Hand-over after the visit to the clinical analyser customer

They need a flow-through cuvette for the photometer in a blood chemistry analyser. A pump sucks one sample after another through it, stops for the reading, then goes on. They would take 2,000 a year. This is a premium part: a wrong reading costs them far more than the cell.

**Fits into**
- Their upright holder: for a standard 12.5 mm square cuvette, opening 12.65 mm at its tightest, 25 mm deep, with a leaf spring on one side.
- The beam is 4 mm across, centred on the cuvette, 8.5 mm above the holder's floor (±0.2 mm).
- Silicone hoses: sample side 1 mm bore, 3 mm outside; pump side 1.6 mm bore, 3.2 mm outside. Both come from above.

**Must do**
- Light path 10.00 mm, within 0.01 mm, from 200 to 1,000 nm.
- Clear opening for the light at least 1.8 mm across. Light that misses the sample must not reach the detector.
- At most 70 µl to fill it, from the sample hose to the far end of the light path.
- Pass 0.6 mm particles, and trap no air.
- Hoses pushed on by hand with 10 N at most, 6 mm (sample) and 8 mm (pump) deep. The cell stands an 11 N pull as either hose comes off.
- Tight at 3 bar.
- 4 to 50 °C; water, mild detergent and 70% ethanol.
- At least 8 mm to grip above the holder; nothing higher than 60 mm above its floor; 20 g at most.

Their present cells sometimes draw air at the sample-side joint. Service staff want to see that joint without taking the cell apart.

# The design

Heights are in millimetres above the cell's base. The beam runs front to rear.

## What the brief fixes

The beam is 4 mm across but the sample must stay small, so most of the light arrives beside the liquid and has to be stopped. The loads are small: 3 bar inside, 11 N up on either stem, and a hand that may knock a stem sideways. Glass should be spared that knock.

## Stopping the light beside the sample

1. **The chamber is a 2 mm bore, 10 mm long.** It gives the 1.8 mm opening and holds π × 1² × 10 = 31 µl. A 2.5 mm bore holds 49 µl, which with the 24 µl of inlet passages breaks the 70 µl limit.
2. **The wall round the bore is black quartz glass.** A clear body with a painted mask is the alternative, but light entering the mask at an angle could still run through the clear wall. With a black core the bore is its own aperture. Inside the beam the black is at least 8.8 mm thick, even behind a groove.
3. **Two clear quartz windows, 1 mm thick, close the bore.** Ordinary glass absorbs at 200 nm; quartz glass of ultraviolet grade hardly does. The windows are fused on, so no glue film adds to the path and the core's lapped thickness is the path length.

## A short glass block under a metal head

4. **The quartz is only 15.5 high; an aluminium head makes up the 35 mm body.** A full-height quartz body would weigh 12.5 × 12.5 × 35 mm³ × 2.2 g/cm³ = 12 g, so mass does not rule it out. It loses because fingers and the holder's spring would bear on brittle, polished glass, and the stems would lean on it.
5. **Two legs, 1.35 thick, run down the block's sides.** They carry the 12.5 mm square into the holder and leave both windows open. The windows lie 0.25 inside the head's faces, so a flat wall or bench cannot rub them.
6. **The legs stop 1 mm above the base.** The quartz lands on the holder's floor, so the beam height depends on one ground face and no glue line.
7. **The head is aluminium 6061-T6, black anodised.** Its 3.3 cm³ weighs 9 g; in steel it would weigh 26 g and break the 20 g limit alone.
8. **Black elastic glue, 0.1 thick, joins head and quartz.** Aluminium grows far more than quartz, and a rigid bond would load the glass. The glue also shuts out light.

## Leading sample in low and air out high

9. **Sample enters at the chamber's floor by the front window and leaves at its roof by the rear one.** It sweeps the whole length and bubbles go with it. Two plain drops from the top would put the inlet at the roof too.
10. **The channels are grooves in the core's faces, roofed by the windows.** A drilled way to the chamber's underside would need holes from the side and the base, each plugged again. Instead, a J-shaped groove runs down the front face and turns up into the chamber; a second one climbs the rear face.
11. **Both grooves are 60° vees, 1.4 wide and 1.1 deep.** One conical diamond point grinds each in a single run. A 0.8 mm ball passes.
12. **Short cross holes join the grooves to the tubes.** Their roofs are at 11.2 and the grooves end just below that, so no groove end holds air.

## Stems that take a hose and a knock

13. **The inlet tube is 1.2 outside, 0.7 bore; the outlet 2.0 outside, 1.5 bore.** Each stretches its hose by a fifth to a quarter. The small inlet bore holds 15 µl over its 39 mm; a 1.5 bore would hold 69 µl. Both are hard-drawn stainless steel 316.
14. **Each tube's end is ground to the 118° cone of its drilled socket.** It seats with its whole wall, bore flush with bore. Epoxy 0.05 thick behind the seat seals and holds it. At the inlet an 11 N pull gives 11 / (π × 1.2 × 3.5) = 0.8 MPa.
15. **Close guides in the head, 0.1 over the tubes, take most of the leverage of side pushes.** Without them a push at the inlet's tip would lever on the quartz over 35 mm. The tubes slide in the guides as the head grows; soft polyurethane beads close them on top.

## Seeing the inlet joint

16. **The inlet's socket is in a clear quartz block, 4 high and 3 thick, let into the top of the core's front.** The joint shows through the front window when the cell is lifted out. A fully clear core would show it too, but would pass stray light. Behind this block the core is 7 thick, or 4.9 where the outlet's socket crosses it.

## Making 2,000 a year

- **Core and port block:** sawn from quartz bar, ground on their bond faces and fused oversize, then drilled, grooved, lapped and polished as one. The rebate runs the full width, so a wheel can pass straight through.
- **Windows:** diced from sheet, lapped and polished; one shape serves front and rear.
- **Head:** milled from square bar and drilled from both ends. Wide 3.2 holes above and below leave the narrow guides 8.3 and 14.7 long, about seven diameters at most.
- **Tubes:** stock capillary, cut and coned at one end.
- **Beads:** resin poured into cups in the head.
- **Bought in:** quartz bar, sheet and powder, aluminium bar, capillary, epoxy, black glue and resin. Hoses and holder are the customer's.

## Putting it together

1. Fuse the port block into the core; drill, groove, lap to 10.00 and polish.
2. Contact the windows, heat-bond and anneal.
3. Grind the base, sides and bevels true to the chamber; flush out the grit.
4. Seat both tubes dry and weight them. Let epoxy wick in from above and cure it, with a dry head as the jig.
5. Take the head off and leak-test while the joints can be seen.
6. Glue the head on between plates with 0.25 pads on the windows' rims.
7. Pour the beads with the cell upright.
8. Test pressure, path and transmission.

## Check against the brief

| Target | Verdict |
|---|---|
| 12.65 mm opening | Met: 12.5 square. Ask which side the leaf spring is on: on a window's side, below 15.5, it would press on glass |
| Beam 8.5 ±0.2 mm | 8.5 by design; to be tested on each cell |
| Path 10.00 ±0.01 mm | Set by lapping; to be tested |
| 200 to 1,000 nm | To be tested on finished cells |
| Opening 1.8 mm | Met: 2.0 |
| No light beside the sample | Black all round the bore; to be tested |
| Fill 70 µl | Met: 15 tube + 9 groove and holes + 31 chamber, about 55 |
| 0.6 mm particles | Met: 0.7 at the narrowest |
| No trapped air | Passages shaped for it; to be tested |
| Hoses on with 10 N | Estimated 4 and 8.8 N, at 0.35 MPa hose pressure and friction 0.5; to be tested. Restarting the pump hose near full depth, at friction 0.6, takes up to 10.6 N: a miss unless the outlet stem is made thinner |
| Hose depth 6 and 8 mm | Met: stems stand 15.8 and 18.3 above the head |
| 11 N pull | 0.8 MPa in the epoxy; to be tested |
| 3 bar | To be tested on every cell |
| 4 to 50 °C and cleaning liquids | To be tested, with an ethanol soak at 50 °C |
| Grip 8 mm | Met: 35 − 25 = 10 |
| Height 60 mm | Met: 53.3 |
| Mass 20 g | Met: 13.5 |
| Inlet joint visible | Met: 3.5 deep socket in a 4 high clear block, seen with the cell out of the holder |
| Cost | Not costed |

Weak spots still open:
- The epoxy is the seal. Sample can reach it only through the closed cone seat, but the path is not strictly free of glue. The customer must be asked whether that will do.
- A side push of about 5.6 N at its tip starts to bend the inlet tube for good (690 MPa × 0.15 mm³ / 18.4 mm). The cell must be held by its head. A shorter stem would stand more, and the hose needs only 6 of its 15.8 mm.
- The square body also goes in a quarter turn wrong, which blocks the light. The head needs a mark or a key, to be agreed with the customer.
- The glued cell must not be autoclaved or cleaned in an ultrasonic bath; whether service staff do either is still to be asked.

design.py (build123d, millimetres) builds the pieces and their assembly, and ends with product, the parts list, where each made piece names the folder of its shop programs. Its other words: joins: how the copies of a body hold; order: each copy with the way it comes from, and how far; in_place: wound, tied or threaded where it sits; yearly: how many are made in a year; spec: the ratings, loads, sizes and flows of such a product.

FILE: design.py
from math import radians, tan

from build123d import *


# Sizes are those of the upright cell: z up from the quartz base, the beam along y, the front window toward -y.
BODY = 12.5  # standard cuvette square, for a cuvette holder of 12.65 to 13
HEIGHT = 35
PATH = 10  # light path, the core's thickness
BEAM_Z = 8.5  # standard beam height above the holder's floor
CHAMBER_D = 2  # holds 31 microlitres

# Quartz block: black core, clear port block and two windows, fused into one
BLOCK_W, BLOCK_H = 9.6, 15.5
PORT_H = 4
PORT_T = 3  # it lies in a rebate; behind it the black core runs up to the head and masks the beam
PORT_Y, PORT_Z = -(PATH - PORT_T) / 2, BLOCK_H - PORT_H
SET_BACK = 0.25  # of each polished face inside the head's, so that it never rubs on holder or bench
WINDOW_T = (BODY - PATH) / 2 - SET_BACK
BEVEL = 0.6
TOP_BEVEL = 0.2
POINT_ANGLE = 118  # of the drills
POINT_SLOPE = tan(radians(90 - POINT_ANGLE / 2))

# Tubes: plain stems for push-on hoses; each end is ground to its socket's cone and seats on it with the whole wall
TUBE_WALL = 0.25
INLET_AT, INLET_D, INLET_L = (3, -3.5), 1.2, 39
OUTLET_AT, OUTLET_D, OUTLET_L = (-2, 3), 2, 41.5
SOCKET_DEPTH = 3.5
SOCKET_PLAY = 0.1  # room for the cement, behind the seat
TUBE_Z = BLOCK_H - SOCKET_DEPTH - (SOCKET_PLAY / 2 + TUBE_WALL) * POINT_SLOPE

# Channels: in at the chamber's floor behind the front window, out at its roof behind the rear one
GROOVE_W = 1.4
GROOVE_ANGLE, GROOVE_TIP = 60, 0.1  # a smooth vee, as a conical diamond point grinds it in one run
GROOVE_DEPTH = (GROOVE_W - GROOVE_TIP) / 2 / tan(radians(GROOVE_ANGLE / 2))
HOOK_Z = 6.5  # centre of the J's bend
HOOK_R = INLET_AT[0] / 2
CROWN_Z = 11.2  # roof of the cross holes from grooves to tubes; no groove is higher, so that none keeps air
GROOVE_END_Z = CROWN_Z - OUTLET_D / 2 + TUBE_WALL

# Head
LEG_Z = 1  # the legs end above the base, so that the quartz sets the beam height
GLUE = 0.1  # a black, elastic bond line: it shuts out light, and aluminium grows more than quartz
SLOT_W = BLOCK_W + 2 * GLUE
SLOT_DEPTH = BLOCK_H + GLUE - LEG_Z
HEAD_H = HEIGHT - LEG_Z
CORNER_R = 0.3
EDGE_BREAK = 0.2
LEAD_IN, SLOT_LEAD_IN = 0.5, 0.3  # at the legs' ends: into the holder, and over the quartz
GUIDE_PLAY = 0.1  # the tubes slide in close holes, which take side forces and dowel the quartz along the beam
CUP_D, CUP_DEPTH = 3.2, 2  # holds a bead over each guide
INLET_FUNNEL, OUTLET_FUNNEL = 8, 2  # depth of the same drill under each guide, which leads the tube in

# Beads of soft resin: they close the guides and let the head grow along the tubes
BEAD_W, BEAD_H = 1.6, 0.8
BEAD_CROWN = 0.7  # poured resin ends level

ON_BASE = (Align.CENTER, Align.CENTER, Align.MIN)
PORTS = ((INLET_AT, INLET_D), (OUTLET_AT, OUTLET_D))
FUNNELS = (INLET_FUNNEL, OUTLET_FUNNEL)


def inlet_path():
    """Centre line of the J groove in x and z, from the chamber to the inlet's cross hole."""
    with BuildLine() as path:
        Line((0, BEAM_Z), (0, HOOK_Z))
        CenterArc((HOOK_R, HOOK_Z), HOOK_R, 180, 180)
        Line((INLET_AT[0], HOOK_Z), (INLET_AT[0], GROOVE_END_Z))
    return path.wire()


def outlet_path():
    """Centre line of the rear groove in x and z, from the chamber to the outlet's cross hole."""
    with BuildLine() as path:
        TangentArc((0, BEAM_Z), (OUTLET_AT[0], GROOVE_END_Z), tangent=(0, 1))  # climbs from the roof, so that bubbles leave
    return path.wire()


def groove(path, side):
    """The room of a groove in the core's front (-1) or rear (1) face."""
    with BuildPart() as room:
        with BuildSketch(Plane.XZ.offset(-side * PATH / 2)):
            SlotArc(path, GROOVE_W)
        extrude(amount=GROOVE_DEPTH, dir=(0, -side, 0), taper=GROOVE_ANGLE / 2)
    return room.part


def blind_hole(d, depth):
    """The room of a drilled hole with its point, from z = 0 down."""
    with BuildPart() as room:
        with BuildSketch(Plane.XZ):
            Polygon((0, 0), (0, -depth - d / 2 * POINT_SLOPE), (d / 2, -depth), (d / 2, 0), align=None)
        revolve(axis=Axis.Z)
    return room.part


def port(at, d, side):
    """The room of a tube's socket, and of the elbow that carries its bore on to the front (-1) or rear (1) face."""
    bore = d - 2 * TUBE_WALL
    elbow_z = CROWN_Z - bore / 2
    return [Pos(*at, BLOCK_H) * blind_hole(d + SOCKET_PLAY, SOCKET_DEPTH),
            Pos(*at, BLOCK_H) * blind_hole(bore, BLOCK_H - elbow_z),
            Pos(at[0], side * PATH / 2, elbow_z) * Rot(-90 * side, 0, 0) * blind_hole(bore, PATH / 2 - side * at[1])]


def make_core():
    channels = [groove(inlet_path(), -1), groove(outlet_path(), 1), *port(INLET_AT, INLET_D, -1), *port(OUTLET_AT, OUTLET_D, 1)]
    with BuildPart() as core:
        Box(BLOCK_W, PATH, BLOCK_H, align=ON_BASE)
        with Locations((0, PORT_Y, PORT_Z)):
            Box(BLOCK_W, PORT_T, PORT_H, align=ON_BASE, mode=Mode.SUBTRACT)
        chamfer(core.edges().filter_by(Axis.Y).group_by(Axis.Z)[0], BEVEL)
        chamfer(core.edges().filter_by(Axis.Y).group_by(Axis.Z)[-1], TOP_BEVEL)
        with BuildSketch(Plane.XZ):
            with Locations((0, BEAM_Z)):
                Circle(CHAMBER_D / 2)
        extrude(amount=PATH / 2, both=True, mode=Mode.SUBTRACT)
        add(channels, mode=Mode.SUBTRACT)
    return core.part


def make_port_block():
    inlet = [Pos(0, -PORT_Y, -PORT_Z) * hole for hole in port(INLET_AT, INLET_D, -1)]
    with BuildPart() as block:
        Box(BLOCK_W, PORT_T, PORT_H, align=ON_BASE)
        chamfer(block.edges().filter_by(Axis.Y).group_by(Axis.Z)[-1], TOP_BEVEL)
        chamfer(block.edges().group_by(Axis.Z)[0].sort_by(Axis.Y)[-1], TOP_BEVEL)  # clears the rebate's corner
        add(inlet, mode=Mode.SUBTRACT)
    return block.part


def make_window():
    """Lies on its bond face, with its base edge on the x axis."""
    with BuildPart() as window:
        with BuildSketch():
            Rectangle(BLOCK_W, BLOCK_H, align=(Align.CENTER, Align.MIN))
        extrude(amount=WINDOW_T)
        base_and_sides = window.edges().group_by(Axis.Z)[-1].sort_by(Axis.Y)[:3]
        base_corners = window.edges().filter_by(Axis.Z).group_by(Axis.Y)[0]
        chamfer(base_and_sides + base_corners, BEVEL)
        chamfer(window.edges().group_by(Axis.Z)[-1].sort_by(Axis.Y)[-1], TOP_BEVEL)
        chamfer(window.edges().filter_by(Axis.Z).group_by(Axis.Y)[-1], TOP_BEVEL)
    return window.part


def make_head():
    cups = [Pos(*at, HEAD_H) * blind_hole(CUP_D, CUP_DEPTH) for at, _ in PORTS]
    funnels = [Pos(*at, SLOT_DEPTH) * Rot(180, 0, 0) * blind_hole(CUP_D, depth) for (at, _), depth in zip(PORTS, FUNNELS)]
    with BuildPart() as head:
        Box(BODY, BODY, HEAD_H, align=ON_BASE)
        chamfer(head.edges().group_by(Axis.Z)[0], LEAD_IN)
        with BuildSketch():
            RectangleRounded(BODY, BODY, CORNER_R)
        extrude(amount=HEAD_H, mode=Mode.INTERSECT)
        chamfer(head.edges().group_by(Axis.Z)[-1], EDGE_BREAK)
        Box(SLOT_W, BODY, SLOT_DEPTH, align=ON_BASE, mode=Mode.SUBTRACT)
        chamfer(head.edges().group_by(Axis.Z)[0].filter_by(Axis.Y).sort_by(Axis.X)[1:3], SLOT_LEAD_IN)
        add(cups + funnels, mode=Mode.SUBTRACT)
        for at, d in PORTS:
            with Locations((*at, HEAD_H)):
                Hole((d + GUIDE_PLAY) / 2)
    return head.part


def tube(d, length):
    r = d / 2
    with BuildPart() as stem:
        with BuildSketch(Plane.XZ):
            Polygon((r - TUBE_WALL, 0), (r, TUBE_WALL * POINT_SLOPE), (r, length), (r - TUBE_WALL, length), align=None)
        revolve(axis=Axis.Z)
    return stem.part


def make_inlet_tube():
    return tube(INLET_D, INLET_L)


def make_outlet_tube():
    return tube(OUTLET_D, OUTLET_L)


def bead(tube_d):
    """A mound of resin on the head's top, z = 0, with its plug on the floor of the cup below."""
    r, cup_r = tube_d / 2, CUP_D / 2
    crown, foot = (r + BEAD_CROWN, BEAD_H), (r + BEAD_W, 0)
    with BuildPart() as resin:
        with BuildSketch(Plane.XZ):
            with BuildLine():
                Polyline(crown, (r, BEAD_H), (r, -CUP_DEPTH - (cup_r - r) * POINT_SLOPE), (cup_r, -CUP_DEPTH), (cup_r, 0), foot)
                TangentArc(crown, foot, tangent=(1, 0))
            make_face()
        revolve(axis=Axis.Z)
    return resin.part


def make_inlet_bead():
    return bead(INLET_D)


def make_outlet_bead():
    return bead(OUTLET_D)


LYING = Location((0, 0, BODY / 2), (-90, 0, 0))

if __name__ == "__main__":
    window = Pos(0, -PATH / 2, 0) * Rot(90, 0, 0)
    assembly = Compound(children=[
        LYING * make_core(),  # Core-1
        LYING * Pos(0, PORT_Y, PORT_Z) * make_port_block(),  # Port block-1
        LYING * window * make_window(),  # Window-1
        LYING * Rot(0, 0, 180) * window * make_window(),  # Window-2
        LYING * Pos(*INLET_AT, TUBE_Z) * make_inlet_tube(),  # Inlet tube-1
        LYING * Pos(*OUTLET_AT, TUBE_Z) * make_outlet_tube(),  # Outlet tube-1
        LYING * Pos(0, 0, LEG_Z) * make_head(),  # Head-1
        LYING * Pos(*INLET_AT, HEIGHT) * make_inlet_bead(),  # Inlet bead-1
        LYING * Pos(*OUTLET_AT, HEIGHT) * make_outlet_bead(),  # Outlet bead-1
    ])

INLET_MOUTH = list((LYING * Pos(*INLET_AT, TUBE_Z + INLET_L - 1)).position)
OUTLET_MOUTH = list((LYING * Pos(*OUTLET_AT, TUBE_Z + OUTLET_L - 1)).position)
BY_HEAD = {"grip": "Head-1", "at": list((LYING * Pos(BODY / 2, 0, HEIGHT - 4)).position)}
# The hoses belong to the analyser: one hand holds the hose, the other moves the cell by its head.
# Silicone of 3 MPa, stretched over either stem, presses with 0.35 MPa; friction is 0.5, and 0.6 at breakaway.
ON_INLET = {**BY_HEAD, "mate": "silicone hose 1 x 3", "by": ["friction of the stretched hose"], "source": "worked"}
ON_OUTLET = {**ON_INLET, "mate": "silicone hose 1.6 x 3.2"}
IN_HOLDER = {**BY_HEAD, "mate": "cuvette holder", "by": ["friction of the holder's leaf spring"], "source": "estimated"}

product = {
    "name": "Black-wall quartz flow cuvette, 10 mm",
    "yearly": 2000,
    "pieces": {
        "Core": {"folder": "core", "material": "quartz glass", "finish": "gloss black"},
        "Port block": {"folder": "port_block", "material": "quartz glass", "finish": "clear"},
        "Window": {"folder": "window", "material": "quartz glass", "finish": "clear"},
        "Inlet tube": {"folder": "inlet_tube", "material": "stainless steel 316", "finish": "stainless steel"},
        "Outlet tube": {"folder": "outlet_tube", "material": "stainless steel 316", "finish": "stainless steel"},
        "Head": {"folder": "head", "material": "aluminium 6061-T6", "finish": "black anodised"},
        "Inlet bead": {"folder": "inlet_bead", "material": "cast polyurethane", "finish": "#d8d4bc plastic"},
        "Outlet bead": {"folder": "outlet_bead", "material": "cast polyurethane", "finish": "#d8d4bc plastic"},
    },
    "joins": [
        ["Port block-1", "Core-1", "weld"],
        *[["Window-1", piece, "weld"] for piece in ("Core-1", "Port block-1")],
        ["Window-2", "Core-1", "weld"],
        # Toughened, low-extractable two-part epoxy, proof against ethanol at 50 C; it seals behind the cone seats
        ["Inlet tube-1", "Port block-1", "glue"],
        ["Outlet tube-1", "Core-1", "glue"],
        *[["Head-1", piece, "glue"] for piece in ("Core-1", "Port block-1")],
        *[[f"{side} bead-1", piece, "glue"] for side in ("Inlet", "Outlet") for piece in (f"{side} tube-1", "Head-1")],
    ],
    "order": [
        {"put": ["Core-1"]},
        # Both are fused oversize, then drilled, grooved, lapped to the light path and polished as one
        {"put": ["Port block-1"], "from": [0, 1, 0], "travel": 10},
        # With the windows on, the block's sides, ends and bevels are ground true to the chamber, and it is flushed
        {"put": ["Window-1"], "from": [0, 0, 1], "travel": 10},
        {"put": ["Window-2"], "from": [0, 0, -1], "travel": 10},
        # Seated dry and weighted; the cement wicks in from above and cures with a dry head as the jig; then the leak test
        {"put": ["Inlet tube-1", "Outlet tube-1"], "from": [0, 1, 0], "travel": 10},
        # Cured between two plates, whose pads bear on the windows' rims and are SET_BACK high
        {"put": ["Head-1"], "from": [0, 1, 0], "travel": 60},
        {"put": ["Inlet bead-1", "Outlet bead-1"], "in_place": "poured"},  # with the cell upright
    ],
    "spec": {
        "size": [BODY, round(TUBE_Z + OUTLET_L, 1), BODY],
        "grams": 13.5,
        # The core's base seats on the holder's floor and the head forms the square; the body is 35 high, not an open cuvette's 45
        "mates": [["Core-1", "cuvette"], ["Head-1", "cuvette"]],
        "wetted": ["Core-1", "Port block-1", "Window-1", "Window-2", "Inlet tube-1", "Outlet tube-1"],
        "meets": ["water", "ethanol"],
        "range_c": [4, 50],
        "bar": 3,
        "flows": [{"of": "water", "bar": 3, "in": INLET_MOUTH, "out": OUTLET_MOUTH, "bore": 0.6}],
        "loads": [{"on": f"{side} tube-1", "newtons": 11, "way": [0, 1, 0]} for side in ("Inlet", "Outlet")],  # a hose is pulled off
        "acts": [
            {"act": "lift", **BY_HEAD, "mate": "bench", "by": ["weight"], "curve": [[0, 0.13], [50, 0.13]], "source": "worked"},
            {"act": "sipper hose on", **ON_INLET, "curve": [[0, 0], [1, 0.7], [6, 4]]},
            {"act": "pump hose on", **ON_OUTLET, "curve": [[0, 0], [1, 1.1], [8, 8.8]]},
            {"act": "cell into holder", **IN_HOLDER, "curve": [[0, -0.13], [8, -0.13], [10, 3], [12, 1.5], [24.8, 1.5], [25, 5]]},
            {"act": "cell out of holder", **IN_HOLDER, "curve": [[0, 2.3], [1, 1.8], [13, 1.8], [17, 0.13], [25, 0.13]]},
            {"act": "sipper hose off", **ON_INLET, "curve": [[0, 0], [0.5, 4.8], [1, 3.3], [6, 0]]},
            {"act": "pump hose off", **ON_OUTLET, "curve": [[0, 0], [0.5, 10.5], [1, 7.7], [8, 0]]},
        ],
    },
}
